**Background**
An instrument supplier sells to screening laboratories and to builders of automated lab benches. Its customers add reagents to plates by the hundred and want runs that nobody has to attend. It needs an eight-channel microplate dispenser with a stacker that feeds plates in and collects them afterwards.

**Goals**
- Take a feed stack and a receiving stack of 50 plates each, up to 5 kg a stack.
- Fill 96- and 384-well plates. A 96-well plate at 100 µl a well should take no more than 10 s under the nozzles.
- Let the user match the eight channels' doses to one another.
- Also pass labware up to 45 mm high.
- Let one person carry off a loaded stack without tools or lost plates, and reach plates from the front of a standing stack.
- Everything that reagent touches on its way to the plate comes out by hand.
- One stop key halts the whole machine, even if the software hangs or a cable between units comes off.

**Constraints**
- 300 machines a year.
- Plates to ANSI/SLAS: 127.76 x 85.48 mm, 14.35 mm high, nesting at a pitch of 13 mm; wells at 9 or 4.5 mm.
- Bench space: 870 mm wide and 360 mm deep, without plugs, cables and hoses. Height: 1,150 mm, even while a stack is lifted off.
- Mass: 42 kg at most.
- The dispenser must come off and work alone with the buyer's plate carrier, which fits two 5 mm pins, 72 mm apart.
- A spill of 300 ml at the dispensing point must be caught and kept from mains parts.
- Mains 100 to 240 V; RS-232 to a host computer.

---

**What the brief asks of the mechanics**

A full stack weighs 5 kg, or 49 N. With the lift's own moving parts, a lift raises about 55 N. Fifty nested plates stand about 651 mm high. A 384-well plate has 16 rows at 4.5 mm, so eight nozzles at 9 mm must reach it in two passes.

**Decisions**

1. **Both stacks stand side by side, right of the dispenser.** One stack at each end of the track would also fit the width, but would need two towers, with the lift drives and wiring split between them. Side by side, at a pitch of 184 mm, they share one bulkhead, one tower and one controller. The dispenser stands on a low platform at the left; it lifts 4 mm out of its seats and slides off to the rear. The track is 789 mm long.

2. **One shuttle serves both stacks and the nozzles.** It starts under the feed stack at x = 285 and the nozzles are at x = -194. The last 384-well column needs 479 + 52 = 531 mm of travel; it has 570. A 20-tooth pulley moves a 2 mm pitch belt 40 mm a turn. The motor gives about 45 N. Bringing 0.6 kg to 300 mm/s within 20 mm takes 1.4 N plus friction. A ball rail on the rear wall, under a hood, keeps the guide away from drips. The nest leaves a nominal plate 0.26 to 0.27 mm either way.

3. **The lift screws stand behind the track.** Between floor plate and track there are 114 mm. A 40 mm motor and a 105 mm stroke already need 145 mm, so a screw straight under the stack doesn't fit. Each motor hangs its screw from a shelf in the tower, and an arm reaches forward under the track.
   - Thrust: 2π x 0.22 N m x 0.4 / 4 mm = 138 N at stall, against 55 N.
   - Arm, 44.45 x 7.94 mm aluminium, 109 mm from the post's middle to the carriage: 55 x 109 / 467 mm³ = 13 MPa, and 0.19 mm of sag.
   - If the stage is caught on the way down, two acetal webs part at 2 x 0.8 x 0.5 x 60 MPa = 48 N, and the post goes down alone.

4. **The catches belong to the stack and their actuators to the machine.** Powered catches under the stack would drop the plates when it is carried off. Here, spring-closed pawls sit in the chimney sides. A rising plate pushes them aside. For feeding, solenoids in the supports press on their tails, with 3 N rated against 1.7 x 7.5 / 7 = 1.8 N from the spring. The stage rises 7 mm past the pawl tips. The chimney hangs on two studs and lifts off.

5. **Chimney sides and doors are extrusions.** They are long and of constant section, and 1,200 of each are needed a year. Ribs milled into the sides guide plates between 128.3 mm, and dowels set that width. Friction holds the doors where they are left.

6. **The pump stretches its tubes round rollers.** Eight syringes would put plungers and valves in the liquid. Rollers against a fixed shoe need an even gap of about two 0.5 mm tube walls across all channels. A stretched silicone tube closes by its own tension, so no shoe is needed. Shutting the holder draws the collars, bonded 72 mm apart, to about 113 mm. Each tube has a screw that trims its stretch, and so its dose.
   - Torque: an estimated 2.6 N a tube, all eight on one side, gives 21 N x 14.2 mm = 0.3 N m. The motor is rated at 0.75 N m.
   - Dose: an estimated 0.047 ml a turn, still to be tested.

7. **A crank shifts the rows.** Its 2.25 mm throw moves the nozzle arm by 4.5 mm. Both ends are dead centres, so a small motor error hardly moves the nozzles there. For 96 wells the arm stays midway.

8. **Nozzle height is set by hand.** It changes only with the labware, so a motor would add little. Two 8 mm rods guide 75 mm of travel. The tips go from 16 to 91 mm above the plate's seat, which leaves 1.6 mm over a standard plate. The clamp floats on the carriage, so tightening it doesn't load the rods.

9. **The dispenser keeps its own carriage.** It carries two 5 mm posts, 72 mm apart, for the buyer's plate carrier, and travels 160 mm. The columns of a 384-well plate span 103.5 mm.

10. **Spills run to a milled tray.** Slots in the track's floor drain into a basin of about 359 x 122 x 11 mm, or 0.47 l. Collars stand round the lift posts. The stacker's supply hangs behind the bulkhead, above the track's floor; the dispenser's sits in a separate bay behind its frame.

11. **The stop is a circuit.** The dispenser's key panel holds a line high, and the link cable carries it to the stacker. The stop key takes it low in both units; a pulled link takes it low in the stacker. Where it is low, a latch puts the motor drivers to sleep and shuts off the solenoids without the processor.

**How the pieces are made at 300 a year**

- Structural plates: laser-cut aluminium or steel, with machined dowel seats. In most pairs one dowel enters a round hole and the other a slot, so the pair locates without binding.
- Covers: bent aluminium sheet, powder coated.
- Shuttle, supports, lift carriages and pump bodies: milled aluminium.
- Dispenser cover: moulded in flame-retardant ABS, since it joins a slope, a scoop and several windows. It has 3 mm walls and 0.6 degrees of draft.
- Rotor, studs and knobs: turned stainless steel.
- Tube blocks and nozzle head: sintered nylon, for their many small bores and cells.
- Bought: steppers, ball rails, belts, solenoids, sensors, bearings and 24 V supplies. Each unit has a controller board of the same design.

**Cables and tubes**

Most stacker leads run behind the lifts and through one grommet. Mains cores have their own grommet and saddles. Only the row-shift motor, its sensor and the plate-format sensor need moving leads, which hang in loops. The waste hose never rises on its way to the rear.

**Assembly and service**

1. Fit feet, controller and lifts to the floor plate, then bulkhead and track bearers.
2. Build the track aside with rail, motor, belt and shuttle; screw it down, fit the front cover and add the stages.
3. Add supports with solenoids, chimney seats, the other covers and brackets.
4. Build the dispenser aside: tray, electrics, rods, nozzle carriage, frame, cover, pump and back panel.
5. Slide it in from the rear, set it in the platform's four holes and plug in the link.
6. Fit the tubing and hang the chimneys.

To change the tubing, take off the magnetic pump cover, press the button, swing the holder open, lift off the blocks and thread the supply block out between holder and rotor. The nozzle head unclips.

**Check against the brief**

| Target | Verdict |
|---|---|
| 50 plates, 5 kg a stack | Height and lifting met: the raised stack ends at z = 917, in a chimney that ends at 929; the pawls' hold on 5 kg is to be tested |
| 96 and 384 wells | Met by travel and row shift; the user aims the nozzles |
| 100 µl a well in 10 s | To be tested: 1.2 ml / 0.047 = 26 turns, 5.1 s at 300 rpm, plus 11 column moves |
| Matching doses | Each tube has its screw; accuracy to be tested |
| Labware of 45 mm | Met at the plate guard: 48 mm passes under its screw heads. Not shown under the pump: at the last 384-well column a 45 mm plate comes within 0.5 mm of the supply block, so the pump must sit higher unless a sum of the tolerances shows room |
| Stack carried off; front access | Access met, though a lip keeps the lowest plates in; carrying a full stack not met yet, since the pawls may hold by only 0.5 mm; to be tested once that is put right |
| Reagent path out by hand | Met, though the 13 mm supply block has only about 14.4 mm to pass between holder and rotor |
| Stop key | To be tested with a hung processor and a pulled link |
| 870 x 360 mm | Met: 789 x about 333 with the doors open |
| 1,150 mm high | Met: 1,041 with handles up and the stack raised 55 |
| 42 kg | Met: 38.1 |
| Dispenser alone | Met: posts and travel suit the carrier |
| 300 ml spill | The basin holds 0.47 l when level; drainage and the seals over the stacker to be tested |
| Mains, RS-232 | Met: both supplies are rated for 100 to 240 V, and each unit has an RS-232 socket for the host |
| 300 a year | Processes suit it; not costed |

**Weak spots**

- No axis has an encoder, so a lost step shows only at a home sensor.
- The lifts have no brake. At 40% efficiency the screws hold a stack without current, but vibration or a slicker nut could let it sink. This stays open: unless they prove to hold 5 kg with the drivers asleep, the lifts need a brake or a screw of finer lead.
- Tube life and the height clamp's grip still need testing.

**Open points**

- The pawls reach only about 0.5 mm under the shortest permitted plate when it lies against the far ribs. They must be set on a gauge. A knock on the way could still drop 5 kg of plates on someone's feet. Before release the carried stack needs a support under its lowest plate that doesn't depend on the pawls, and the carrying test with 5 kg has to be done with it in place. Still to be worked out is how it closes as the chimney is lifted off and opens as it is set down. It has only the 25 mm between the pawl tips and the chimney's foot, and the stage and every plate pass through there. A loose bar won't do: if it were left in, the lift could push the chimney off its studs. The model doesn't have this support yet.

design.py (build123d, millimetres) builds the pieces and their assembly, and ends with product, the parts list, where each made piece names the folder of its shop programs. Its other words: bodies: what moves as one, the first standing still; joins: how the copies of a body hold; joints: a tree, each at 0 in the pose drawn; stops: copies that meet at the end of a range; loops: pins that close a linkage; couples: gears, screws, belts and cables; followers: pushed along until they touch; springs: their two ends; cables: drawn only; order: each copy with the way it comes from, and how far; show: about six seconds of the product at work; along: threaded on before the wire is fixed; carries: the load of its use; yearly: how many are made in a year; spec: the ratings, loads, sizes and flows of such a product; drives: what moves each axis; tools: tool points with their payload; unit: two parts of one bought reducer or screw. Part 1 of 5:

FILE: design.py
"""Eight-channel microplate dispenser on a two-chimney plate stacker.

x runs along the track from its middle, y from the track's front face to the back, z up from the bench.
Pieces are drawn in the frame of their unit: the machine, a station (lift, supports and chimney), the pump or a key panel.
A pair (a, b) is a span from a to b.
"""

import math
from functools import cache

from build123d import *


X, Y, Z = Vector(1, 0, 0), Vector(0, 1, 0), Vector(0, 0, 1)
CUT = Mode.SUBTRACT


def about(middle, size):
    return middle - size / 2, middle + size / 2


def span(pair):
    return abs(pair[1] - pair[0])


def mid(pair):
    return (pair[0] + pair[1]) / 2


def inset(pair, by):
    return pair[0] + by, pair[1] - by


def grid(us, vs):
    return [(u, v) for u in us for v in vs]


# ---------------------------------------------------------------- sizes

# Stock: inch sheet and plate
sheet = 1.52
bend = sheet  # inside radius
fold = bend + sheet
plate_3, plate_3_4, plate_5, plate_6, plate_8, plate_10 = 3.04, 3.42, 4.76, 6.35, 7.94, 9.53
board_t = 1.6
edge_break = 0.3  # on the cut edges of covers and plates
tight, slip = 0.03, 0.02  # a reamed hole is this much under the pin or rod that is pressed into it, or over the one that slips in
dowel_float = 0.5  # the second dowel of a pair has this much room either way along its slot

# Microplate to ANSI/SLAS 1, 3 and 4: 127.76 x 85.48, to 0.25 within 12.7 of its corners and to 0.5 between them; its body 125.2 long at most; wells at 9
plate_y = 77
nest, nest_corner = (128.3, 86), 12.7
well_pitch = 9
channels = [(k - 3.5) * well_pitch for k in range(8)]

# Base
base_x, base_y, base_z = (-391, 381), (12, 321), 27
seam_x = 2
platform_z, deck_z = 89, 144
corner_return = 13.5
floor_z = (base_z, base_z + plate_3)
floor_x = (base_x[0] + 9, base_x[1] - sheet - 0.3)
inside_x = (seam_x + sheet, base_x[1] - sheet)
feet = [(-196, 34), (191, 34), (-196, 298), (191, 298)]
platform_posts = [(-346, 40), (-20, 62), (-346, 300), (-46, 300)]
bearer_x = [(inside_x[0], inside_x[0] + plate_10), (inside_x[1] - plate_10, inside_x[1])]
bulkhead_y = (168, 168 + plate_10)
tower_y, tower_z, tower_r = (165, base_y[1]), 303, 22
rear_flange_y, rear_screw_y = 303, 310
grommet_at, grommet_d, grommet_mouth, saddle_xs = (264, 66), 32, 26, (25, 235)
mains_hole, signal_hole, bush_d, wiring_window = (352, 70), (352, 101), 24, (96, (55, 132))
floor_saddle_y, column_saddle_at, mains_z, mains_eye = 110, (270, 200), 47, 10
floor_drains, floor_drain_d = [(101, 55), (285, 55), (335, 136)], 9
plug_way = 10  # passes a JST PH-3 or XH-2 plug
switch_at, switch_recess, switch_depth = (320, 63), (43, 25), 5
switch_studs = [(switch_at[0] + dx, switch_at[1]) for dx in (-29, 29)]
rocker_hole, rocker_body, rocker_tabs = (19.2, 12.9), (19, 12.7, 11), 17.1

# Track
track_x = (-394.5, 394.5)
cap_t = 12.7
channel_x = inset(track_x, cap_t)
bed_z = (deck_z, deck_z + plate_5)
rim_z, knee_z, bevel_y, rim_y, rim_lip = 183, 171, 8, 28, 3
wall_y, wall_z = (146, 152.35), (bed_z[1], bed_z[1] + 31.75)
hood_y, hood_z, skirt_t, skirt_z = (128.1, 153.6), rim_z, 2, 167
cap_lip, cap_lip_t, right_cap_y, right_cap_z = 12, 4, 236, 189
buffer_z, buffer_l, buffer_stroke = 172, 12, 5
bed_drain_xs, bed_drain_y, bed_drain = (-300, -245, -143, -65), 35, (30, 6)  # over the dispenser's spill tray
shaft_seal, pilot_sink = (5, 9, 2), 2.2  # sealing ring G 5 x 9 x 2 on the shuttle motor's shaft
nozzle_x = -194
trough_size, trough_z, trough_wall = (54, 82), 157, 2
trough_floor, nipple_sink, o_ring, o_ring_seat = 4, 1.3, (8, 1.5), (12, 1.2)
hose_d, drain_bore, drain_z, elbow_d, elbow_leg, elbow_grip = 6, 4.1, 127, 10.4, 16.6, 13.3  # push-in fitting for 6 mm tube

# Ball rails: width and height of the rail, pitch of its holes; length, width, height, hole pattern and thread depth of the block
MGN12H = dict(w=12, h=8, pitch=25, seat=3.5, length=45.4, width=27, top=13, under=3, holes=(20, 20), thread=3.5)
MGN9H = dict(w=9, h=6.5, pitch=20, seat=3, length=39.9, width=20, top=10, under=2, holes=(16, 15), thread=3)

# Stepper frames: square, length, pilot, hole pitch, screw, shaft, its length and its flat
NEMA11 = dict(size=28, length=32, pilot=22, pitch=23, screw=2.5, shaft=5, out=20, flat=2)
NEMA17 = dict(size=42, length=40, pilot=22, pitch=31, screw=3, shaft=5, out=24, flat=2)
NEMA23 = dict(size=56.4, length=56, pilot=38.1, pitch=47.14, screw=4, shaft=6.35, out=20.6, flat=2.65)

# GT2 belts on 20 teeth; heights count from the plate that carries the pulley
# Each is a length whose toothed ends lie in its clamp's grooves, and is drawn as a plain closed loop
pulley_d, belt_t, belt_h, belt_pitch, belt_turn = 12.2, 1.2, (1.5, 7.5), 2, 40
pulley_screw_h, idler_h, idler_slot = 12.2, 9.5, (8.5, 3.5)
clamp_reach, clamp_pitch, clamp_l, clamp_step, clamp_t, clamp_bite = 7, 12, 22, 2.6, 7.1, 0.5
clamp_toe, groove_depth, clamp_grooves = span(belt_h) + 1.4, 0.8, [(k - 4.5) * belt_pitch for k in range(10)]

# Shuttle
stations = (101, 285)  # receiving, feeding
shuttle_home, shuttle_travel = stations[1], (-570, 3)
shuttle_size, shuttle_z, seat_z, nest_r, nest_lead = (160, 96), (166, 182), 172, 1.7, 1.2
shuttle_back = hood_y[0] - 1
shuttle_rebate, rebate_z = cap_lip - buffer_l + buffer_stroke, rim_z - cap_lip_t - 0.5  # its ends pass under the end caps' lips while a buffer gives
pad_from, nest_relief = (36, 25), (131, 91.6)
shuttle_rail_z, shuttle_rail_l = 168, 620
block_y = wall_y[0] - MGN9H["top"]
bridge_x, bridge_z, bridge_gap, upright_w, upright_t = (-60, 40), (157.5, shuttle_z[0]), 28, 48, 3.5
belt_y, pulley_x, idler_x, clamp_x = 136.5, 342, -370, -46
belt_z, clamp_face_y = bed_z[1] + mid(belt_h), belt_y - pulley_d / 2 - belt_t
clamp_back_y = clamp_face_y - 5
home_sensor_at = (shuttle_home + 38, 139, 160.5)

# Lifts, in the station's frame
lift_stroke, lift_lead = 105, 4
stage_z = (154, 154 + plate_6)
stage_body, stage_tab, stage_notch, stage_eye = (128, 46), (64, 86.2), (6, 32), 33
stage_lip_h, stage_lip_l, stage_lip_t = 2, 48, 1.2
washer_d, washer_t, washer_gap, washer_web = 12, 0.5, (8, 9.6), 0.8
breakaway_shoulder, stage_float = (5, 3), 0.2
washer_z = stage_z[0] + breakaway_shoulder[1] - stage_float - washer_t
post_size, post_pin, stage_pin = (31.75, 12.7), 11, (6, 50)
post_room, collar_wall, upstand = 1.5, 2, 4
lift_w = 44.45
arm_z = (30.6, 30.6 + plate_8)
carriage_y, carriage_z = (186, 219), (arm_z[1], 85)
lead_y, lead_l = 200, 180
column_w, column_y = 50.8, (232, 232 + plate_10)
shelf_z = (228, 228 + plate_10)
lift_rail_z, lift_block_z = (31, 196), 65
lift_sensor_at = (19.5, 222, 36.5)

# Supports, seats and brackets, in the station's frame
support_x, support_z, nose_x, nose_y = (77.6, 91.8), (228, 273), 41, (15, 30)
support_bevel, nose_r = (7, 15), (3, 6)
funnel, funnel_y = 3, (50, 112)  # leads the chimney's foot in
heel_x, heel_y, heel_z, heel_r = 62, 158, 292, 12
solenoid_d, solenoid_l, solenoid_z, solenoid_stroke = 19, 12, 240, 3.6
solenoid_lead_x, lead_notch, solenoid_screw_z = 84.5, (14, 20), solenoid_z + solenoid_d / 2 + 8
seat_w, seat_wall, seat_bottom = 70, 10, 225
stud_zs, stud_head, stud_neck = (292, 437), (20, 2.5), 9.8
stud_key = (3, 3.5)
bracket_w, bracket_back, bracket_top = 50.8, 205, 452
guard_y, guard_reach, guard_z = (22, 38), 34, (222, 225)

# Chimneys, in the station's frame
shaft_x, shaft_y = 65, about(plate_y, 87)
side_z, side_wall, side_skin, side_out, side_box_y, side_front = (233, 895), 3, 1.8, 77, (52, 110), 34
flange_x = 40
hollow_x = (shaft_x + side_wall, side_out - side_skin)
rib_x, rib_w, rib_ys = 64.15, 3.5, about(plate_y, 75.5)
mouth_l, mouth_flare = 13, (2.5, 2)  # along x and y
lug_x, lug_lip = (54, 74), (shaft_y[0] - side_wall, shaft_y[0])
hanger_y = (shaft_y[1] + side_wall, shaft_y[1] + side_wall + plate_3)
hanger_w, hanger_z, tie_z, guide_z, guide_w = 132, (278.5, 468), (845, 895), (233, 278), 78
flange_holes_x = about(0, 108)
keyhole_w, keyhole_z, keyhole_flare = 41, (323, 424), (20, 7)
head_z, head_lead, head_slope, tenon_l = (side_z[1], 929), 22, 10, 42
hinge_at, hinge_r, door_z, door_edge, door_t, door_tail = (79, 37), 5, (277.5, 900.8), (35, 25.5), 2, 11.5
door_swing, door_spring_h, door_washer_t, door_pin = 90, 3.2, 0.5, (4, 16)
door_pin_seat, door_pin_room = 4.4, 0.7  # the blind hole in the chimney's head, and what the upper pin leaves of it
lug_faces = (door_z[0] - door_washer_t, door_z[1] + door_spring_h + 2 * door_washer_t)
handle_at, bail_h, bail_t, bail_x, bail_y = (82, 919), 15, 2.66, 77.5, 31
grip_l, grip_z, grip_y, grip_crown, grip_r, grip_wall = 177, (906, 932), 15, 4, 3.5, 2.5
pawl_at, pawl_w, pawl_tip, pawl_spring_z = (71.6, 247), 28, (62.7, 258), 254.5
pawl_back, pawl_socket, pawl_socket_d, pawl_nose_x = 71.2, 2.8, 4.5, side_out - 0.1
pawl_heel, pawl_stop_y = hollow_x[1] - 0.7, plate_y + 8
pawl_slot, pawl_slot_r, pawl_housing_w, pawl_housing_z = (30, 270), 10, 44, 284
side_holes_z = (315, 360, 408, 452, 665, 690)

# Dispenser
unit_x, unit_y, unit_top = (-383, -8), (20, 309), 305
pan_z, pan_gap = (91, 101), (-235, -155)
pan_notches, pan_notch = (-305, -149, -85), (5, 2.5)
tray_z, tray_bow = (pan_z[1], pan_z[1] + 15.88), 6
basin_y, basin_rim, basin_r, basin_depth = (28, 150), 8, 28, 11
bay_x, bay_y, bay_z = (-362, -29), (216, 303), 105
rubber_feet = grid((-371.5, -19.5), (34, 297))
cover_wall, cover_draft, cover_r = 3, 0.6, 5
cover_fillet = cover_wall / 2  # in its inside corners
cover_tip, opening_draft = 4, 1  # it lies tipped in its mould, so that the halves shut at this angle along its feet
brow_y, crease, scoop, lip = 181, (156, 233), (179, 203), (153, 168)
lip_z, chin = 141, ((153, 134), (163, tray_z[1]))
frame_y, frame_top, frame_step = (187, 187 + plate_8), 300, (-177, 232)
frame_half = 182.9
frame_posts = [(-368, 160), (-368, 285), (-100, 160), (-23, 222)]
back_y = (unit_y[1] - sheet, unit_y[1])
pump_window = ((-328, -257.5), (192, 300))
slot_w, slot_z = 18, (175, 300)
scale_x, scale_w, scale_run = -235, 18, (5, 103)

# Dispenser carriage
stage_home, stage_travel = -95, 160
stage_rail_x, stage_rail_z = (-322, -47), 133
stage_stop_x, stage_stop_z = inset(stage_rail_x, -3), 130
stage_belt_z, stage_pulley_x, stage_idler_x = 157, -36, -312
stage_plate_w, stage_plate_t, stage_post_x, stage_post_z, stage_anvil_t = 90, 6, 36, 128, 5
stage_sensor_at = (stage_home + 30, 177, 144)

# Nozzle arm
arm_x, arm_w, arm_y, nozzle_arm_z = -211, 15, (30, 299), (218, 236)
tail_y, tail_w, tail_top = 222, 21, 227.5
index_block_y, index_block_z = (160, 168), 241
height_travel, row_throw = (-17, 58), 2.25  # at their lowest the nozzles clear a standard plate by 1.6
rod_d, rod_xs, rod_y = 8, about(arm_x, 46), 207
ball_bush, bush_seat = (15, 45), 15.03  # LM8LUU, set in retaining compound
height_block = dict(w=68, y=(frame_y[1] + 1, 219), z=(185, 231))
shelf_y, shift_shelf_z, shift_shelf_w = 302, (200, 208), 32
frame_slot_w, height_stop_z = arm_w + 2, (200.5, shift_shelf_z[1])
bar_w, bar_head_w, bar_y, bar_screws_y, bar_float = 14, 24, (129, 219), (203, 213), 1
bar_z = (height_stop_z[1], height_stop_z[1] + plate_3_4)
jaw_z, jaw_head_l, jaw_eye, jaw_offset = (bar_z[1], bar_z[1] + plate_3), 3.5, (6.5, 9.5), 0.6
knob_y, knob_d, knob_shank, knob_grip_z, knob_tip_z = 138, 14, 7, (239, 251), bar_z[0] - 1
shift_rail_y, shift_motor_y, eccentric_d, eccentric_z = (221, 276), 287, 16, (209, 223.5)
holder_x, holder_y, holder_z, holder_floor = (arm_x + arm_w / 2, -185), (30, 138), (218, 237), 222
head_w, head_l, head_top, head_snout, nozzle_tip = 12, 75, 251, (7, 211), 205
clip_y, clip_t, clip_w, clip_barb, clip_root = 39, 2.5, 5, 0.7, 232
head_play, head_trim, nozzle_bore, nozzle_grip, nozzle_barb = 0.2, 2, 3.2, 6, 3.6
holder_slit = (1.5, 8)
head_lid_l, head_lid_z, head_lid_screw = 69, 226, (plate_y + 27, 238)
slide_y, slide_t, slide_w, slide_travel, slide_screws_y, knob_z = (32, 110), 3.4, 13, 5, (60, 95), 243
slide_knob_l, slide_step = 12, (7, 1.3)
format_sensor_y, shift_sensor_at = 113, (arm_x - 7.5, 223.3, 216.5)
lead_groove = (12, 4)

# Pump, about the rotor's axis; y as in the machine
pump_at = (-288.5, 262)
pump_half, pump_z = 23.5, (-21, 37)
pump_front_y, pump_nose_y = (22, 40), (140, 177)
pump_flange_x, pump_flange_z = (-38.5, 30), -42
pump_roof = pump_z[1] - plate_6
pump_side = pump_half - plate_3
pump_mid, spine = mid((pump_front_y[1], pump_nose_y[0])), 7.3
button_w, button_z, button_y, button_travel = 24, (-20, 26), (19, 27), 4.2
latch_z, latch_head, latch_stem, latch_cone, latch_key = 20, (7, 3), 4, 0.9, (2.5, 2)
button_pin_z, button_pin_y, button_spring_z, button_spring_y = -13, 24.4, mid(button_z), (25, 34)
holder_open, cheek_t, cheek_gap, holder_wall = 130, 3, 0.3, 3
pivot_d, cheek_r, cheek_slot, holder_bar_z = 18, 13, 8.4, 19
jaw_x, ramp_angle, ramp_edge, ramp_z = 9, 30, 0.4, (13.5, 34)
boss_l = cheek_gap + cheek_t
rollers, roller_d, roller_r, roller_l, journal = 6, 6.35, 9.8, 70, (3, 5)
roller_bush, bush_flange = (4.5, 5), (7.5, 0.75)
disc_d, disc_t, disc_hub = 27, 5, (8, 6.7)
rotor_end, coupling_y, coupling_screws_y, index_y, index_hole = 164, (154, 177), (158.5, 172.5), 150, 3.2
block_t, block_l, block_z, block_x = 13, 88, (26, 62), 14
block_pins, block_pin_z, lever_at = (51, 131), 31.5, (45.8, 22)
tube_d, tube_way, slider_z, slider_tube, slider_screw = 2.4, 2.8, (35, 42), 1.5, (-1.5, 3.5)
collar_d, collar_l, collar_seat, slider_rise, outlet_collar_z = 3.4, 3, 3.2, 8, 33
outlet_x, block_cell = block_x - 0.1, (9.4, (-1.5, 6.4), 3)
lid_screws_at, lid_sink, lid_pilot = [(50.5, 38.5), (129.5, 55)], 2.4, 2.3
supply_tube_x, outlet_tube_x = slider_tube - block_x, outlet_x - slider_tube  # the blocks part here
cover_magnets, cover_pins = [(31, 14), (165, 14)], [(31, -8), (165, -8)]
weight_at, weight_size, weight_flute = (-272, 296), (22, 16, 10), 0.8

# Key panels: u to the right, v up. Openings and keys are (u, v, width, height); lamps (u, v)
panel_board, panel_gap, film_t, mat_t, key_proud = (141, 48), 8, 0.5, 1.2, 1
key_web, mat_sleeve = (1.1, 0.4), (4.3, 6.6)
dispenser_keys = dict(
    film=(152, 55.6), posts=grid((-67, 11.5, 67), (-20, 20)), display=(-43, 14, 30.2, 14), mat=((-71, 71), (-24.5, 24)),
    keys=[(-54.5, -3, 13, 9), (-54.5, -16.5, 11, 11), (0, 10.5, 11, 11), (43, 9.5, 11, 11), (57.5, 9.5, 11, 11)],
    rockers=[(0, -10, 12, 25), (50, -17, 25, 12)],
    lamps=[(-17, 14), (-39.5, 2.5), (-39.5, -3.5), (-39.5, -9.5), (-30, -20), *grid((19.5, 30), (9.5, -15.5))])
stacker_keys = dict(
    film=(147, 37), posts=grid((-67, -10.5, 67), (-14, 14)), display=(-27.5, 1.5, 22.6, 14), mat=((-14.5, 71), (-18, 18)),
    keys=[(29.5, -4.5, 12, 15), (54.5, -4.5, 12, 15)], rockers=[(4, 1, 12, 25)],
    lamps=[(29.5, 7.5), (54.5, 7.5), (-59.5, 13), (-59.5, -1.5)])
keypad_x, keypad_run, keypad_sink, keypad_ledge = -102.5, 34.5, 3, 1.5
stacker_keypad_at = (-110, 60.5)
panel_socket = (42, -3)

# Electrics
controller_size, controller_holes, standoff_h = (150, 76), grid((-70, 70), (-33, 33)) + grid([11.5], (-21, 21)), 8
controller_sockets = {
    "motor 1": (-52, 32), "motor 2": (-28, 32), "motor 3": (-4, 32), **{f"solenoid {k + 1}": (18 + 11 * k, 32) for k in range(4)},
    "power": (-56, -32), "panel": (-38, -32), **{f"sensor {k + 1}": (-21 + 13 * k, -32) for k in range(5)}, "link": (44, -32), "host": (57, -32)}
supply_size, supply_holes = (99, 82, 30), [(-27.5, 0), (27.5, 0)]
supply_terminals, terminal_z = [(supply_size[0] / 2 - 7, (k - 2) * 9.5) for k in range(5)], 16  # live, neutral, earth, 0 V, 24 V
inlet_pitch, inlet_hole, inlet_body = 40, (28.4, 32.2), (28, 31.8, 42)  # IEC 60320 C14 with a drawer for a 5 x 20 fuse
dsub_pitch, dsub_hole = 25, (18.4, 10.4)  # DE-9
stacker_ports = dict(inlet=(335, 90), earth=(290, 90), dsubs=[(50, 110), (50, 135)])
dispenser_ports = dict(inlet=(-320, 185), earth=(-275, 160), dsubs=[(-60, 190), (-110, 190)], switch=(-320, 215))
front_earth_at, tower_earth_at, bulkhead_earth_at, frame_earth_at, lock_washer_t = (345, 132), (275, 200), (328, 125), (-262, 180), 0.5
pan_earth_at, earth_stud_l, earth_nut_h = (-240, 285), 16, 3.2
vent_slot, vent_pitch = (4, 40), 9
sensor_l, smooth_sensor_d, sensor_seat, sensor_eye = 15, 4, 4.1, 3.2
sensor_grub, holder_sensor_at = smooth_sensor_d / 2 + 5, (-15, pump_nose_y[0] + 1.5, 32)

# ---------------------------------------------------------------- frames


def place(at, z=Z, x=None):
    return Location(Plane(origin=at, z_dir=z, x_dir=x))


HERE = Location()
STATIONS = [Pos(x, 0, 0) for x in stations]
SIDES = (1, -1)
PAWLS = [station * turn for station in STATIONS for turn in (HERE, Pos(0, 2 * plate_y, 0) * Rot(0, 0, 180))]
SHUTTLE = Pos(shuttle_home, 0, 0)
PUMP = Pos(pump_at[0], 0, pump_at[1])
HOLDER = PUMP * Rot(0, -holder_open, 0)

cover_slope = math.tan(math.radians(cover_draft))
brow = Vector(0, brow_y, unit_top - (unit_y[1] - brow_y) * cover_slope)
downhill = (Vector(0, *crease) - brow).normalized()
facing = downhill.cross(X)


def on_slope(x, run, out=0.0):
    return place(brow + X * x + downhill * run + facing * out, facing, X)


KEYPAD = on_slope(keypad_x, keypad_run, sheet - keypad_sink)
STACKER_KEYPAD = place((stacker_keypad_at[0], base_y[0], stacker_keypad_at[1]), -Y, X)
SHUTTLE_DRIVE = Pos(pulley_x, belt_y, bed_z[1])
STAGE_DRIVE = place((stage_pulley_x, frame_y[0], stage_belt_z), -Y, X)
SHUTTLE_IDLER = Pos(idler_x, belt_y, bed_z[1])
STAGE_IDLER = place((stage_idler_x, frame_y[0], stage_belt_z), -Y, X)
SHUTTLE_MOTOR = Pos(pulley_x, belt_y, deck_z) * Rot(0, 0, 45)  # so that its screws stand clear of the rear wall
STAGE_MOTOR = place((stage_pulley_x, frame_y[1], stage_belt_z), -Y, X)
LIFT_MOTOR = place((0, lead_y, shelf_z[1]), -Z, X)
SHIFT_MOTOR = Pos(arm_x, shift_motor_y, shift_shelf_z[0])
PUMP_MOTOR = place((0, frame_y[0], 0), -Y, -Z)
SHUTTLE_RAIL = place((0, wall_y[0], shuttle_rail_z), -Y, X)
STAGE_RAIL = place((mid(stage_rail_x), frame_y[0], stage_rail_z), -Y, X)
LIFT_RAIL = place((0, column_y[0], mid(lift_rail_z)), -Y, Z)
SHIFT_RAIL = place((arm_x, mid(shift_rail_y), shift_shelf_z[1]), Z, Y)
SHUTTLE_CLAMP = place((clamp_x, belt_y - pulley_d / 2 - clamp_bite, belt_z), Y, -X)
stage_belt_y, stage_toe_z, stage_anvil_z = frame_y[0] - mid(belt_h), stage_belt_z + pulley_d / 2 + clamp_bite, stage_belt_z + pulley_d / 2 + belt_t
STAGE_CLAMP = place((stage_home, stage_belt_y, stage_toe_z), -Z, X)
CONTROLLERS = [Pos(-115, 240, floor_z[1]), Pos(-128, 260, bay_z)]
SUPPLIES = [place((mid(stations), bulkhead_y[1], 190), Y, X), Pos(-305, 259, bay_z)]  # the stacker's hangs behind the bulkhead, above the track
BACKS = [(stacker_ports, base_y[1]), (dispenser_ports, unit_y[1])]
INLETS = [place((p["inlet"][0], y, p["inlet"][1]), Y, X) for p, y in BACKS]
DSUBS = [place((x, y, z), Y, X) for p, y in BACKS for x, z in p["dsubs"]]

# ---------------------------------------------------------------- screws, by the joint that they close

PITCH = {2.5: 0.45, 3: 0.5, 4: 0.7, 5: 0.8, 6: 1, 8: 1.25}
CLEARANCE = {2.5: 2.9, 2.9: 3.4, 3: 3.4, 4: 4.5, 5: 5.5}
CAP, BUTTON, SUNK, GRUB, TAPPING = "ISO4762", "ISO7380", "ISO10642", "ISO4026", "TAPPING"
SCREWS = {}


class Screws:
    """Like screws. Each seat is where a head bears, with z out of the work; the row repeats in each of its frames."""

    def __init__(self, name, standard, d, length, seats, frames=(HERE,), finish="stainless steel"):
        self.name, self.standard, self.d, self.length, self.finish = name, standard, d, length, finish
        self.seats = seats
        self.places = [frame * seat for frame in frames for seat in seats]
        SCREWS[name] = self


DOWELS = {}


class Dowels:
    """Like dowel pins. Each seat lies in the joint's face, with z out of the piece that the pin is pressed into."""

    def __init__(self, name, d, length, proud, seats, frames=(HERE,)):
        self.name, self.d, self.length, self.proud = name, d, length, proud
        self.seats = seats
        self.places = [frame * seat for frame in frames for seat in seats]
        DOWELS[name] = self


def from_above(z, points):
    return [place((x, y, z), Z) for x, y in points]


def from_below(z, points):
    return [place((x, y, z), -Z) for x, y in points]


def from_front(y, points):
    return [place((x, y, z), -Y) for x, z in points]


def from_behind(y, points):
    return [place((x, y, z), Y) for x, z in points]


def from_side(x, out, points):
    return [place((x, y, z), X * out) for y, z in points]


def both_sides(x, out, points):
    return from_side(x, out, points) + from_side(-x, -out, points)


def motor_holes(motor):
    return grid(about(0, motor["pitch"]), about(0, motor["pitch"]))


def block_holes(rail):
    return grid(about(0, rail["holes"][0]), about(0, rail["holes"][1]))


def rail_holes(rail, length):
    count = int((length - 10) // rail["pitch"]) + 1
    return [(k - (count - 1) / 2) * rail["pitch"] for k in range(count)]


def on(frame, z, points):
    return [frame * seat for seat in from_above(z, points)]


def on_rail(frame, rail, length, every):
    return on(frame, rail["seat"], [(x, 0) for x in rail_holes(rail, length)[::every]])


bearer_mid = [mid(x) for x in bearer_x]
post_foot_screws = Screws("Post foot screw", BUTTON, 4, 12, from_below(base_z, platform_posts))
platform_screws = Screws("Platform screw", BUTTON, 4, 10, from_above(platform_z, platform_posts))
bulkhead_screws = Screws("Bulkhead screw", BUTTON, 4, 12, from_below(base_z, grid((40, 193, 345), [mid(bulkhead_y)])))
bearer_screws = Screws("Bearer screw", BUTTON, 4, 12, from_below(base_z, grid(bearer_mid, (32, 150))))
bearer_ties = Screws("Bearer tie screw", CAP, 4, 20, from_behind(bulkhead_y[1], grid(bearer_mid, [122])))
front_cover_holes = [(26, 130), (26, 66)]  # the left one stands over the platform
front_cover_screws = Screws("Front cover screw", BUTTON, 3, 8, from_side(seam_x, -1, front_cover_holes[:1]) + from_side(base_x[1], 1, front_cover_holes[1:]))
tower_screws = Screws("Tower screw", BUTTON, 3, 8, from_side(seam_x, -1, [(mid(bulkhead_y), 205)]) + from_side(base_x[1], 1, [(mid(bulkhead_y), 205)]))
rear_seats = [(rear_screw_y, z) for z in (110, 250)]
rear_screws = Screws("Rear panel screw", BUTTON, 3, 6, from_side(seam_x, -1, rear_seats) + from_side(base_x[1], 1, rear_seats))

bed_screws = Screws("Track screw", SUNK, 4, 12, from_above(bed_z[1], grid(bearer_mid, (45, 105))), finish="blackened steel")
rim_screws = Screws("Front rail screw", BUTTON, 4, 10, from_below(deck_z, grid((-360, -200, -40, 150, 340), [19])), finish="blackened steel")
wall_screws = Screws("Rear wall screw", BUTTON, 3, 12, from_below(deck_z, grid((-350, -230, -110, -20, 50, 195, 315), [mid(wall_y)])), finish="blackened steel")
cap_screws = Screws("End cap screw", BUTTON, 3, 12, from_below(deck_z, grid(inset(track_x, 8), (40, 110))), finish="blackened steel")
hood_screws = Screws("Hood screw", SUNK, 3, 8, from_above(hood_z, grid((-350, -120, 120, 350), [mid(wall_y)])), finish="blackened steel")
shuttle_rail_screws = Screws("Shuttle rail screw", CAP, 3, 8, on_rail(SHUTTLE_RAIL, MGN9H, shuttle_rail_l, 5))
shuttle_motor_screws = Screws("Shuttle motor screw", SUNK, 3, 8, on(SHUTTLE_MOTOR, plate_5, motor_holes(NEMA17)), finish="blackened steel")
shuttle_screws = Screws("Shuttle screw", BUTTON, 3, 6, on(SHUTTLE_RAIL, MGN9H["top"] + upright_t, block_holes(MGN9H)), [SHUTTLE])
clamp_holes = grid(about(0, clamp_pitch), [clamp_reach])
shuttle_clamp_screws = Screws("Shuttle clamp screw", SUNK, 3, 12, from_front(clamp_back_y, [(clamp_x + u, belt_z + v) for u, v in clamp_holes]), [SHUTTLE])
shuttle_idler_screw = Screws("Shuttle idler screw", BUTTON, 3, 20, on(SHUTTLE_IDLER, idler_h, [(0, 0)]))
stage_idler_screw = Screws("Carriage idler screw", BUTTON, 3, 22, on(STAGE_IDLER, idler_h, [(0, 0)]))
pulley_screws = Screws("Pulley screw", GRUB, 3, 5, from_side(NEMA17["flat"] + 5, 1, [(0, pulley_screw_h)]), [SHUTTLE_DRIVE * Rot(0, 0, -90), STAGE_DRIVE * Rot(0, 0, 90)])

column_screws = Screws("Column screw", BUTTON, 4, 12, from_below(base_z, grid((-13, 6), [mid(column_y)])), STATIONS)
shelf_screws = Screws("Shelf screw", CAP, 4, 20, from_above(shelf_z[1], grid((-17, 17), [mid(column_y)])), STATIONS)
shelf_ties = Screws("Shelf tie screw", SUNK, 4, 16, from_front(bulkhead_y[0], grid((-9, 9), [mid(shelf_z)])), STATIONS)
lift_rail_screws = Screws("Lift rail screw", CAP, 3, 8, on_rail(LIFT_RAIL, MGN12H, span(lift_rail_z), 3), STATIONS)
lift_motor_screws = Screws("Lift motor screw", CAP, 3, 12, on(LIFT_MOTOR, plate_10 - 1, motor_holes(NEMA17)), STATIONS)
carriage_screws = Screws("Lift carriage screw", CAP, 3, 25, from_front(carriage_y[1] - 22, [(x, lift_block_z + z) for x, z in block_holes(MGN12H)]), STATIONS)
nut_screws = Screws("Lead nut screw", CAP, 3, 10, from_above(carriage_z[1] + 3.5, grid([0], about(lead_y, 16))), STATIONS)
lift_arm_screws = Screws("Lift arm screw", SUNK, 4, 16, from_below(arm_z[0], grid((-17, 17), inset(carriage_y, 6))), STATIONS)
lift_post_screws = Screws("Lift post screw", SUNK, 4, 16, from_below(arm_z[0], grid((-9, 9), [plate_y])), STATIONS)

support_screws = Screws("Support screw", CAP, 5, 20, from_behind(bulkhead_y[1], grid(about(0, 2 * mid(support_x)), (253, 278))), STATIONS)
solenoid_screws = Screws("Solenoid screw", GRUB, 4, 8, from_above(solenoid_screw_z, grid((solenoid_lead_x, -solenoid_lead_x), [plate_y])), STATIONS)
seat_screws = Screws("Seat screw", CAP, 5, 20, from_behind(bulkhead_y[1], grid(about(0, seat_w - seat_wall), (254, 288))), STATIONS)
guide_screws = Screws("Guide screw", BUTTON, 4, 10, from_front(hanger_y[0], grid(about(0, seat_w - seat_wall), (240.5, 268.5))), STATIONS, "blackened steel")
upright_screws = Screws("Upright screw", SUNK, 4, 20, from_below(tower_z, grid((-17, 0, 17), [hanger_y[1] + plate_10 / 2])), STATIONS)
bracket_screws = Screws("Bracket screw", CAP, 5, 20, from_above(tower_z + plate_10, grid((-15, 15), [mid(bulkhead_y)])), STATIONS, "blackened steel")
guard_screws = Screws("Guard screw", BUTTON, 3, 12, from_below(guard_z[0], grid([-85], inset(guard_y, 4))), STATIONS[:1])

hanger_screws = Screws("Hanger screw", BUTTON, 3, 6, from_behind(hanger_y[1], grid(flange_holes_x, (295, 452))), STATIONS)
tie_screws = Screws("Tie screw", BUTTON, 3, 6, from_behind(hanger_y[1], grid(flange_holes_x, inset(tie_z, 10))), STATIONS)
head_screws = Screws("Head screw", SUNK, 3, 8, both_sides(shaft_x, -1, [(plate_y, 885), (plate_y, 860)]), STATIONS)
housing_screws = Screws("Pawl housing screw", SUNK, 3, 8, both_sides(shaft_x, -1, grid(about(plate_y, 24), [pawl_housing_z - 7])), STATIONS)
lug_screws = Screws("Lug screw", SUNK, 3, 8, both_sides(shaft_x, -1, grid([45.5], (254, 266))), STATIONS)
handle_stops = Screws("Handle stop screw", CAP, 3, 5, both_sides(side_out, 1, [(handle_at[0] + bail_h / 2 + 2.75, handle_at[1] + 4)]), STATIONS)
nose_screws = Screws("Pawl nose screw", GRUB, 3, 6, both_sides(pawl_nose_x, 1, [(plate_y, solenoid_z)]), STATIONS)
pawl_stops = Screws("Pawl stop screw", GRUB, 3, 4, from_side(hollow_x[1] - 4, -1, [(pawl_stop_y, solenoid_z)]), PAWLS)
grip_screws = Screws("Grip screw", BUTTON, 3, 10, from_behind(bail_y, grid((-45, 45), [handle_at[1]])), STATIONS)

foot_screws = Screws("Rubber foot screw", BUTTON, 4, 12, from_below(pan_z[1] - sheet - 3, rubber_feet))
frame_screws = Screws("Frame screw", BUTTON, 4, 25, from_below(pan_z[1] - sheet, grid((-350, -250, -150, -70), [mid(frame_y)])))
frame_post_screws = Screws("Frame post screw", SUNK, 4, 16, from_front(frame_y[0], frame_posts))
back_screws = Screws("Back panel screw", BUTTON, 4, 10, from_behind(back_y[1], frame_posts))
cover_side = span(unit_x) / 2 - (unit_y[1] - mid(frame_y) - 3) * cover_slope
cover_screws = Screws("Cover screw", BUTTON, 3, 10, [Pos(mid(unit_x), 0, 0) * s for s in both_sides(cover_side, 1, [(mid(frame_y), 128)])], finish="blackened steel")
stage_rail_screws = Screws("Carriage rail screw", CAP, 3, 8, on_rail(STAGE_RAIL, MGN12H, span(stage_rail_x), 5))
stage_motor_screws = Screws("Carriage motor screw", SUNK, 3, 12, on(STAGE_DRIVE, 0, motor_holes(NEMA17)))
stage_block_y = frame_y[0] - MGN12H["top"]
stage_screws = Screws("Carriage screw", BUTTON, 3, 8, from_front(stage_block_y - 5, [(stage_home + x, stage_rail_z + z) for x, z in block_holes(MGN12H)]))
stage_clamp_screws = Screws("Carriage clamp screw", BUTTON, 3, 12, from_above(stage_anvil_z + stage_anvil_t, [(stage_home + u, stage_belt_y - v) for u, v in clamp_holes]))
rod_bracket_z, arm_room_z = (height_block["z"][1] + height_travel[1], frame_top), nozzle_arm_z[1] + height_travel[1] + 1
rod_bracket_screws = Screws("Rod bracket screw", SUNK, 3, 16, from_front(frame_y[0], grid(about(arm_x, 32), [mid(rod_bracket_z)])))
shift_rail_screws = Screws("Shift rail screw", CAP, 3, 8, on_rail(SHIFT_RAIL, MGN9H, span(shift_rail_y), 2))
shift_motor_screws = Screws("Shift motor screw", CAP, 2.5, 10, on(SHIFT_MOTOR, span(shift_shelf_z) - 0.5, motor_holes(NEMA11)))
eccentric_screw = Screws("Eccentric screw", GRUB, 3, 6, from_side(NEMA11["flat"] + 6, 1, [(0, 14)]), [SHIFT_MOTOR])
nozzle_arm_screws = Screws("Nozzle arm screw", CAP, 3, 12, on(SHIFT_RAIL, tail_top - shift_shelf_z[1], block_holes(MGN9H)))
holder_sink = 2.2
holder_screws = Screws("Head holder screw", BUTTON, 3, 16, from_side(arm_x - arm_w / 2 + holder_sink, -1, grid(about(plate_y, 54), [229])))
format_sensor_screw = Screws("Format sensor screw", GRUB, 3, 5, from_side(arm_x - sensor_grub, -1, [(format_sensor_y, 229)]))
head_lid_screws = Screws("Head lid screw", TAPPING, 2.9, 9.5, from_side(nozzle_x + head_w / 2 - lid_sink, 1, [head_lid_screw]))

pump_screws = Screws("Pump screw", CAP, 4, 16, from_behind(frame_y[1], [(-20, -35.5), (20, -35.5), (-34, 10)]), [PUMP])
pump_motor_screws = Screws("Pump motor screw", CAP, 4, 10, from_behind(frame_y[0] + 5, motor_holes(NEMA23)), [PUMP])
roof_screws = Screws("Pump top screw", SUNK, 3, 12, from_above(pump_z[1], [(-16, 31), (16, 31), *grid((-1.5, 14), [150]), (6, 169)]), [PUMP], "blackened steel")
disc_screws = Screws("Disc screw", GRUB, 3, 8, from_below(-2.5 - 8, grid([0], about(pump_mid, roller_l + disc_t))), [PUMP])
coupling_screws = Screws("Coupling screw", GRUB, 3, 5, from_below(-2.5 - 5, [(0, coupling_screws_y[0])]) + from_below(-NEMA23["flat"] - 5, [(0, coupling_screws_y[1])]), [PUMP])
tension_screws = Screws("Tension screw", CAP, 3, 25, from_above(block_z[1] - 3, [(slider_screw[0] - block_x, pump_mid + y + slider_screw[1]) for y in channels]), [HOLDER])
supply_lid_screws = Screws("Supply lid screw", TAPPING, 2.9, 9.5, from_side(block_t / 2 - block_x - lid_sink, 1, lid_screws_at), [HOLDER])
outlet_lid_screws = Screws("Outlet lid screw", TAPPING, 2.9, 9.5, from_side(outlet_x - block_t / 2 + lid_sink, -1, [(2 * pump_mid - y, z) for y, z in lid_screws_at]), [PUMP])

controller_screws = Screws("Controller screw", BUTTON, 3, 6, from_above(standoff_h + board_t, controller_holes), CONTROLLERS)
stacker_supply_screws = Screws("Stacker supply screw", BUTTON, 3, 12, from_below(1 - plate_10, supply_holes), SUPPLIES[:1])
dispenser_supply_screws = Screws("Dispenser supply screw", BUTTON, 3, 8, from_below(pan_z[1] - sheet - bay_z, supply_holes), SUPPLIES[1:])
earth_screws = Screws("Earth screw", BUTTON, 4, 8, from_behind(bulkhead_y[1] + lock_washer_t, [bulkhead_earth_at]) + from_behind(frame_y[1] + lock_washer_t, [frame_earth_at]))
inlet_screws = Screws("Inlet screw", BUTTON, 3, 6, from_above(2.5, grid(about(0, inlet_pitch), [0])), INLETS)
stacker_panel_screws = Screws("Stacker panel screw", BUTTON, 3, 6, from_below(-panel_gap - board_t, stacker_keys["posts"]), [STACKER_KEYPAD])
keypad_screws = Screws("Keypad screw", BUTTON, 3, 6, from_below(-panel_gap - board_t, dispenser_keys["posts"]), [KEYPAD])

# Dowels set the lifts, the track and the chimneys to one another, and the dispenser's frame to its guide rods
bulkhead_dowels = Dowels("Bulkhead dowel", 4, 10, 3, from_below(floor_z[1], grid((22, 363), [mid(bulkhead_y)])))
column_dowels = Dowels("Column dowel", 4, 10, 3, from_below(floor_z[1], grid((-21, 12.5), [mid(column_y)])), STATIONS)
bearer_dowels = Dowels("Bearer dowel", 4, 10, 3, from_below(floor_z[1], grid(bearer_mid, (48, 134))))
track_dowels = Dowels("Track dowel", 4, 10, 4, from_above(deck_z, grid(bearer_mid, [75])))
wall_dowels = Dowels("Rear wall dowel", 3, 10, 4, from_below(bed_z[1], grid((255, -290), [mid(wall_y)])))
seat_dowels = Dowels("Seat dowel", 4, 10, 5, from_behind(bulkhead_y[0], grid(about(0, seat_w - seat_wall), [237])), STATIONS)
support_dowels = Dowels("Support dowel", 4, 10, 5, from_behind(bulkhead_y[0], grid((69, -69), (237, 283))), STATIONS)
hanger_dowels = Dowels("Hanger dowel", 3, 6, plate_3, from_behind(hanger_y[0], grid(flange_holes_x, [285])), STATIONS)
tie_dowels = Dowels("Tie dowel", 3, 6, plate_3, from_behind(hanger_y[0], grid(flange_holes_x, [mid(tie_z)])), STATIONS)
frame_dowels = Dowels("Frame dowel", 4, 10, 4, from_below(tray_z[1], grid((arm_x, -90), [mid(frame_y)])))

# A pin beyond each end of its rail stops the dispenser's carriage short of the home sensor and the idler
stage_stops = Dowels("Carriage stop", 5, 24, 16.5, from_front(frame_y[0], grid(stage_stop_x, [stage_stop_z])))

# Reflective sensors in M5 barrels: z is the way that each looks, from its lens
# The plate sensors look 23 far. The others see their flags at 1.5 to 3, and nothing within 8 when the flag is away
lift_sensor = place(lift_sensor_at, -Y)
plate_sensor = place((stage_eye, plate_y, bed_z[1]), Z)
home_sensor = place(home_sensor_at, -Y)
stage_sensor = place(stage_sensor_at, -Y)
shift_sensor = place(shift_sensor_at, Z)

# Buried sensors have smooth barrels. Each is pushed home, flush or against a shoulder that sets its range, and held by a set screw from outside
format_sensor = place((arm_x, format_sensor_y, nozzle_arm_z[1] - 0.2), Z)
index_sensor = place((0, index_y, pump_z[0] + sensor_l), Z)
holder_sensor = place(holder_sensor_at, -Y)
pump_sensor_screws = Screws("Pump sensor screw", GRUB, 3, 5, from_side(sensor_grub, 1, [(index_y, pump_z[0] + sensor_l / 2)])
                            + from_side(holder_sensor_at[0] - sensor_grub, -1, [(holder_sensor_at[1] + sensor_l / 2, holder_sensor_at[2])]), [PUMP])

# ---------------------------------------------------------------- features


def FLAT(z):
    """Sketch plane with x and y."""
    return Plane.XY.offset(z)


def FRONT(y):
    """Sketch plane with x and z."""
    return Plane.XZ.offset(-y)


def END(x):
    """Sketch plane with y and z."""
    return Plane.YZ.offset(x)


def polygon(points):
    """A face through points (u, v) or (u, v, corner radius)."""
    flat = [p[:2] for p in points]
    if sum(a[0] * b[1] - a[1] * b[0] for a, b in zip(flat, flat[1:] + flat[:1])) < 0:
        flat.reverse()
    face = Face(Wire.make_polygon(flat))
    for u, v, r in [p for p in points if len(p) > 2 and p[2]]:
        face = face.fillet_2d(r, [face.vertices().sort_by_distance((u, v, 0))[0]])
    return face


def oblong(u, v, r=0):
    """A rectangle over two spans; a radius of half its width makes a slot or a circle."""
    u, v = sorted(u), sorted(v)
    narrow, long = sorted((span(u), span(v)))
    if r < narrow / 2 - 1e-6:
        return polygon([(u[0], v[0], r), (u[1], v[0], r), (u[1], v[1], r), (u[0], v[1], r)])
    r, a = narrow / 2, (long - narrow) / 2
    if a < 1e-6:
        rim = Wire.make_circle(r)
    else:
        rim = Wire([Edge.make_line((-a, -r), (a, -r)), Edge.make_three_point_arc((a, -r), (a + r, 0), (a, r)),
                    Edge.make_line((a, r), (-a, r)), Edge.make_three_point_arc((-a, r), (-a - r, 0), (-a, -r))])
    return Pos(mid(u), mid(v)) * Rot(0, 0, 90 * (span(v) > span(u))) * Face(rim)


def outline(points, mode=Mode.ADD):
    add(polygon(points), mode=mode)


def rectangle(u, v, r=0, mode=Mode.ADD):
    add(oblong(u, v, r), mode=mode)


def circles(points, d, mode=Mode.ADD):
    with Locations(*points):
        Circle(d / 2, mode=mode)


def block(x, y, z, r=0, mode=Mode.ADD):
    """A box over three spans, with its upright edges rounded."""
    extrude(FLAT(min(z)) * oblong(x, y, r), span(z), dir=Z, mode=mode)


def window(x, z, y, r=0):
    """An opening over x and z, cut through the span y."""
    extrude(FRONT(min(y)) * oblong(x, z, r), span(y), dir=Y, mode=CUT)


def turned(profile):
    """The solid that a profile of (radius, z) sweeps about z."""
    return Solid.revolve(Face(Wire.make_polygon([(r, 0, z) for r, z in profile])), 360, Axis.Z)


def holes(seats, d, depth, lead=0):
    """Plain holes that go in from their seats, with a lead-in."""
    mouth = [(d / 2 + lead, 0), (d / 2, -lead)] if lead else [(d / 2, 0)]
    tool = turned([(0, 0), *mouth, (d / 2, -depth), (0, -depth)])
    add([seat * tool for seat in seats], mode=CUT)


def threaded(seats, d, depth, blind=True):
    """Tapped holes; a blind one is drilled on beyond its thread."""
    core, drilled = (d - PITCH[d]) / 2, depth + 2 * PITCH[d] + 0.5
    end = [(core, -depth), (core, -drilled), (0, -drilled - 0.6 * core)] if blind else [(0, -depth)]
    tool = turned([(0, 0), (d / 2, 0), (d / 2, -depth), *end])
    add([seat * tool for seat in seats], mode=CUT)


def tapped(row, placed=False, through=0):
    """The threads of a row of screws. through: how far past the screws' tips the holes run out."""
    threaded(row.places if placed else row.seats, row.d, row.length + (through or 1.5 * PITCH[row.d] + 0.3), not through)


def cleared(row, placed=False, sink=0, depth=0):
    """Clearance holes for a row of screws, countersunk for sunk heads; sink: a counterbore of that depth."""
    r, depth = CLEARANCE[row.d] / 2, depth or row.length
    head = [(0, 0), (r, 0)]
    if row.standard == SUNK:
        head = [(0, 0), (1.12 * row.d, 0), (r, r - 1.12 * row.d)]
    if sink:
        head = [(0, sink), (row.d + 0.25, sink), (row.d + 0.25, 0), (r, 0)]
    tool = turned([*head, (r, -depth), (0, -depth)])
    add([seat * tool for seat in (row.places if placed else row.seats)], mode=CUT)


def dowelled(row):
    """Blind holes that hold a row of dowels."""
    holes(row.seats, row.d - tight, row.length - row.proud + 0.6, 0.3)


def located(row, through):
    """What slips over a row of dowels, so deep: a round hole for the first of each pair, and for the second a slot that points at it."""
    width = row.d + slip
    for first, second in zip(row.places[::2], row.places[1::2]):
        holes([first * Rot(180, 0, 0)], width, through, 0.3)
        along = Plane(origin=second.position, x_dir=second.position - first.position, z_dir=Plane(second).z_dir)
        extrude(along * oblong(about(0, width + 2 * dowel_float), about(0, width), width), through, dir=along.z_dir, mode=CUT)


def keyed(seat, across, depth, pilot_depth):
    """A hexagon socket for a key, broached into its drilled hole."""
    holes([seat], across + 0.1, pilot_depth)
    extrude(seat * hex_face(across), depth, dir=-Plane(seat).z_dir, mode=CUT)


def hex_face(across):
    return Face(Wire.make_polygon([Vector(across / math.sqrt(3), 0).rotate(Axis.Z, 60 * k) for k in range(6)]))


def vee_cut(start, end, up, angle, depth):
    """A V-shaped cut with conical ends. Its point runs from start to end, and its flanks lean by angle from up."""
    run, r = Vector(end) - Vector(start), depth * math.tan(math.radians(angle))
    flank = Plane(origin=start, x_dir=up.cross(run), z_dir=run)
    extrude(flank * polygon([(0, 0), (r, depth), (-r, depth)]), run.length, dir=run.normalized(), mode=CUT)
    add([place(at, up, flank.x_dir) * turned([(0, 0), (r, depth), (0, depth)]) for at in (start, end)], mode=CUT)


def angle_section(corner, du, dv):
    """A 90 degree bend of sheet: its outside corner, and the signed lengths of its two legs."""
    (u, v), su, sv = corner, math.copysign(sheet, du), math.copysign(sheet, dv)
    return [(u, v, fold), (u + du, v), (u + du, v + sv), (u + su, v + sv, bend), (u + su, v + dv), (u, v + dv)]


def both_halves(side, middle):
    """An outline from its right half, of points (u, v, corner radius)."""
    return [(middle + u, v, r) for u, v, r in side] + [(middle - u, v, r) for u, v, r in side[::-1]]


def channel_section(u, web, tips, r=bend, t=sheet):
    """Sheet bent to a U: outside over the span u, with its web at v = web and its legs' tips at v = tips."""
    inner, v = inset(u, t), web + math.copysign(t, tips - web)
    return [(u[0], tips), (u[0], web, r + t), (u[1], web, r + t), (u[1], tips), (inner[1], tips), (inner[1], v, r), (inner[0], v, r), (inner[0], tips)]

def break_edges(part, edge, t=sheet, hidden=lambda at: False):
    """Chamfers the cut edges of a sheet on both faces; with edge 0 it stays as cut. Round holes, and edges whose middle is hidden from the hand, are drawn square."""
    if edge:
        rims = [e for face in part.faces() if face.area > t / 2 * sum(e.length for e in face.edges()) for e in face.edges()]
        chamfer([e for e in rims if rims.count(e) == 1 and not e.is_closed and not hidden(e.center())], edge)


def mirrored(piece):
    with BuildPart() as part:
        add(piece)
        mirror(about=Plane.YZ, mode=Mode.REPLACE)
    return part.part


# ---------------------------------------------------------------- stacker base


def key_openings(panel, frame=HERE, depth=3):
    """Cuts the openings for a panel's keys, lamps and display."""
    u, v, w, h = panel["display"]
    faces = [oblong(about(u, w + 0.4), about(v, h + 0.4), 0.5)]
    faces += [oblong(about(u, w + 0.6), about(v, h + 0.6), key_radius(w, h) + 0.3) for u, v, w, h in panel["keys"] + panel["rockers"]]
    faces += [oblong(about(u, 3), about(v, 3), 1.5) for u, v in panel["lamps"]]
    for face in faces:
        extrude(frame * face, depth, both=True, mode=CUT)


def key_radius(w, h):
    return 1.5 if h < 10 else min(w, h) / 2


def back_openings(ports, y, vents):
    """Cuts a rear panel for its inlet, earth stud, serial sockets and vents."""
    through = (y - sheet, y)
    x, z = ports["inlet"]
    window(about(x, inlet_hole[0]), about(z, inlet_hole[1]), through, 1)
    holes(from_behind(y, grid(about(x, inlet_pitch), [z])), 4.2, sheet)
    holes(from_behind(y, [ports["earth"]]), 4, sheet)
    for x, z in ports["dsubs"]:
        window(about(x, dsub_hole[0]), about(z, dsub_hole[1]), through, 2)
        holes(from_behind(y, grid(about(x, dsub_pitch), [z])), 3.2, sheet)
    for x, z, count in vents:
        slots = [FRONT(y) * oblong(about(x + k * vent_pitch, vent_slot[0]), about(z, vent_slot[1]), vent_slot[0] / 2) for k in range(count)]
        extrude(slots, sheet, dir=-Y, mode=CUT)


def make_floor_plate(edge=edge_break):
    with BuildPart() as part:
        block(floor_x, inset(base_y, sheet + 0.3), floor_z, 3)
        threaded(from_below(base_z, feet), 8, plate_3, blind=False)
        threaded(on(CONTROLLERS[0], 0, controller_holes), 3, plate_3, blind=False)
        holes(from_above(floor_z[1], floor_drains), floor_drain_d, plate_3)
        for row in (post_foot_screws, bulkhead_screws, bearer_screws, column_screws):
            cleared(row, placed=True)
        for row in (bulkhead_dowels, column_dowels, bearer_dowels):
            located(row, plate_3)
        break_edges(part, edge, plate_3)
    return part.part


def post(d, length):
    with BuildPart() as part:
        Cylinder(d / 2, length, align=(Align.CENTER, Align.CENTER, Align.MIN))
        chamfer(part.edges().filter_by(GeomType.CIRCLE), 0.5)
        threaded([place((0, 0, 0), -Z), place((0, 0, length))], 4, 11)
    return part.part


def make_platform_post():
    return post(12.7, platform_z - sheet - floor_z[1])


def make_platform_cover(edge=edge_break):
    left, right = base_x[0], seam_x - 0.5
    with BuildPart() as part:
        with BuildSketch(END(left + fold)):
            outline(channel_section(base_y, platform_z, base_z))
        extrude(amount=right - left - fold)
        with BuildSketch(FLAT(base_z)):
            outline(angle_section((left, base_y[0]), fold + 1, corner_return))
            outline(angle_section((left, base_y[1]), fold + 1, -corner_return))
        extrude(amount=platform_z - fold - sheet - base_z)
        with BuildSketch(FRONT(base_y[0] + corner_return + 0.5)):
            outline(angle_section((left, platform_z), fold + 1, base_z - platform_z))
        extrude(amount=span(base_y) - 2 * corner_return - 1, dir=Y)
        break_edges(part, edge, hidden=lambda at: at.X < left + 2 * fold and at.Z > platform_z - 2 * fold)  # the corners' reliefs
        cleared(platform_screws)
        holes(from_above(platform_z, rubber_feet), 12, sheet)  # the dispenser's rubber spigots fill these
        key_openings(stacker_keys, STACKER_KEYPAD)
        holes(on(STACKER_KEYPAD, 0, stacker_keys["posts"]), 4.2, sheet)
    return part.part


def make_front_cover(edge=edge_break):
    with BuildPart() as part:
        with BuildSketch(FLAT(base_z)):
            outline(channel_section((seam_x, base_x[1]), *base_y))
        extrude(amount=deck_z - 0.3 - base_z)
        block((seam_x, seam_x + fold), base_y, (base_z, floor_z[1] + 0.3), mode=CUT)
        window(about(switch_at[0], switch_recess[0]), about(switch_at[1], switch_recess[1]), (base_y[0], base_y[0] + sheet), 1.5)
        holes(from_front(base_y[0], switch_studs), 3, sheet)
        holes(from_front(base_y[0], [front_earth_at]), 4, sheet)
        with BuildSketch(END(seam_x)):  # open to the back, so that the cover comes off the harness
            circles([grommet_at], grommet_d)
            rectangle((grommet_at[0], base_y[1]), about(grommet_at[1], grommet_mouth))
        extrude(amount=sheet, mode=CUT)
        cleared(front_cover_screws)
        cleared(rear_screws)
        break_edges(part, edge, hidden=lambda at: at.X < seam_x + 2 * fold and at.Z < floor_z[1] + 1)  # over the floor plate
    return part.part


def make_switch_bezel():
    """A cup behind the front cover that sinks the mains switch."""
    w, h = switch_recess
    with BuildPart() as part:
        block(about(0, w + 26), about(0, h + 6), (-2, 0), 3)
        block(about(0, w + 4), about(0, h + 4), (-switch_depth - 1.5, 0), 3)
        block(about(0, w), about(0, h), (-switch_depth, 0), 1.5, CUT)
        block(about(0, rocker_hole[0]), about(0, rocker_hole[1]), (-switch_depth - 1.5, 0), mode=CUT)
        holes(from_above(0, [(x - switch_at[0], 0) for x, _ in switch_studs]), 3.4, 2)
    return part.part


def make_tower_cover(edge=edge_break):
    with BuildPart() as part:
        with BuildSketch(FRONT(tower_y[0])):
            outline(channel_section((seam_x, base_x[1]), tower_z, deck_z, tower_r - sheet))
        extrude(amount=span(tower_y), dir=Y)
        holes(from_side(seam_x, -1, [tower_earth_at]), 4, sheet)
        cleared(tower_screws)
        cleared(rear_screws)
        cleared(bracket_screws, placed=True)
        break_edges(part, edge)
    return part.part


def make_rear_panel(edge=edge_break):
    face, top, flange_z = inset(inside_x, fold), tower_z - sheet - 0.5, (floor_z[1] + 2, tower_z - tower_r - 2)
    with BuildPart() as part:
        with BuildSketch(FRONT(base_y[1])):
            outline([(face[0], base_z), (face[1], base_z), (face[1], top, tower_r - fold), (face[0], top, tower_r - fold)])
        extrude(amount=sheet)
        with BuildSketch(FLAT(flange_z[0])):
            outline(channel_section(inside_x, base_y[1], rear_flange_y))
        extrude(amount=span(flange_z))
        holes([seat * Pos(0, 0, -sheet) for seat in rear_screws.seats], 4.2, sheet)
        back_openings(stacker_ports, base_y[1], [(120, 65, 16), (120, 255, 16)])
        break_edges(part, edge, hidden=lambda at: any(math.isclose(at.Z, z) for z in flange_z))  # the flanges' ends
    return part.part


def make_bulkhead():
    top = tower_z - sheet
    with BuildPart() as part:
        with BuildSketch(FRONT(bulkhead_y[0])):
            outline([(inside_x[0], floor_z[1]), (inside_x[1], floor_z[1]), (inside_x[1], top, tower_r - sheet), (inside_x[0], top, tower_r - sheet)])
            for x in stations:
                rectangle(about(x, lift_w + 5), (0, deck_z + 4), 4, CUT)
                circles([(x + side * solenoid_lead_x, solenoid_z) for side in SIDES], plug_way, CUT)
            rectangle(about(mid(stations), wiring_window[0]), wiring_window[1], 10, CUT)
            circles([mains_hole, signal_hole], bush_d, CUT)
            circles([home_sensor_at[::2]], plug_way, CUT)
        extrude(amount=plate_10, dir=Y)
        for row in (bearer_ties, shelf_ties, support_screws, seat_screws):
            cleared(row, placed=True)
        cleared(stacker_supply_screws, placed=True, sink=1)
        for row in (bulkhead_screws, tower_screws, bracket_screws):
            tapped(row, placed=True)
        tapped(earth_screws, through=3)
        dowelled(bulkhead_dowels)
        located(seat_dowels, plate_10)
        located(support_dowels, plate_10)
    return part.part
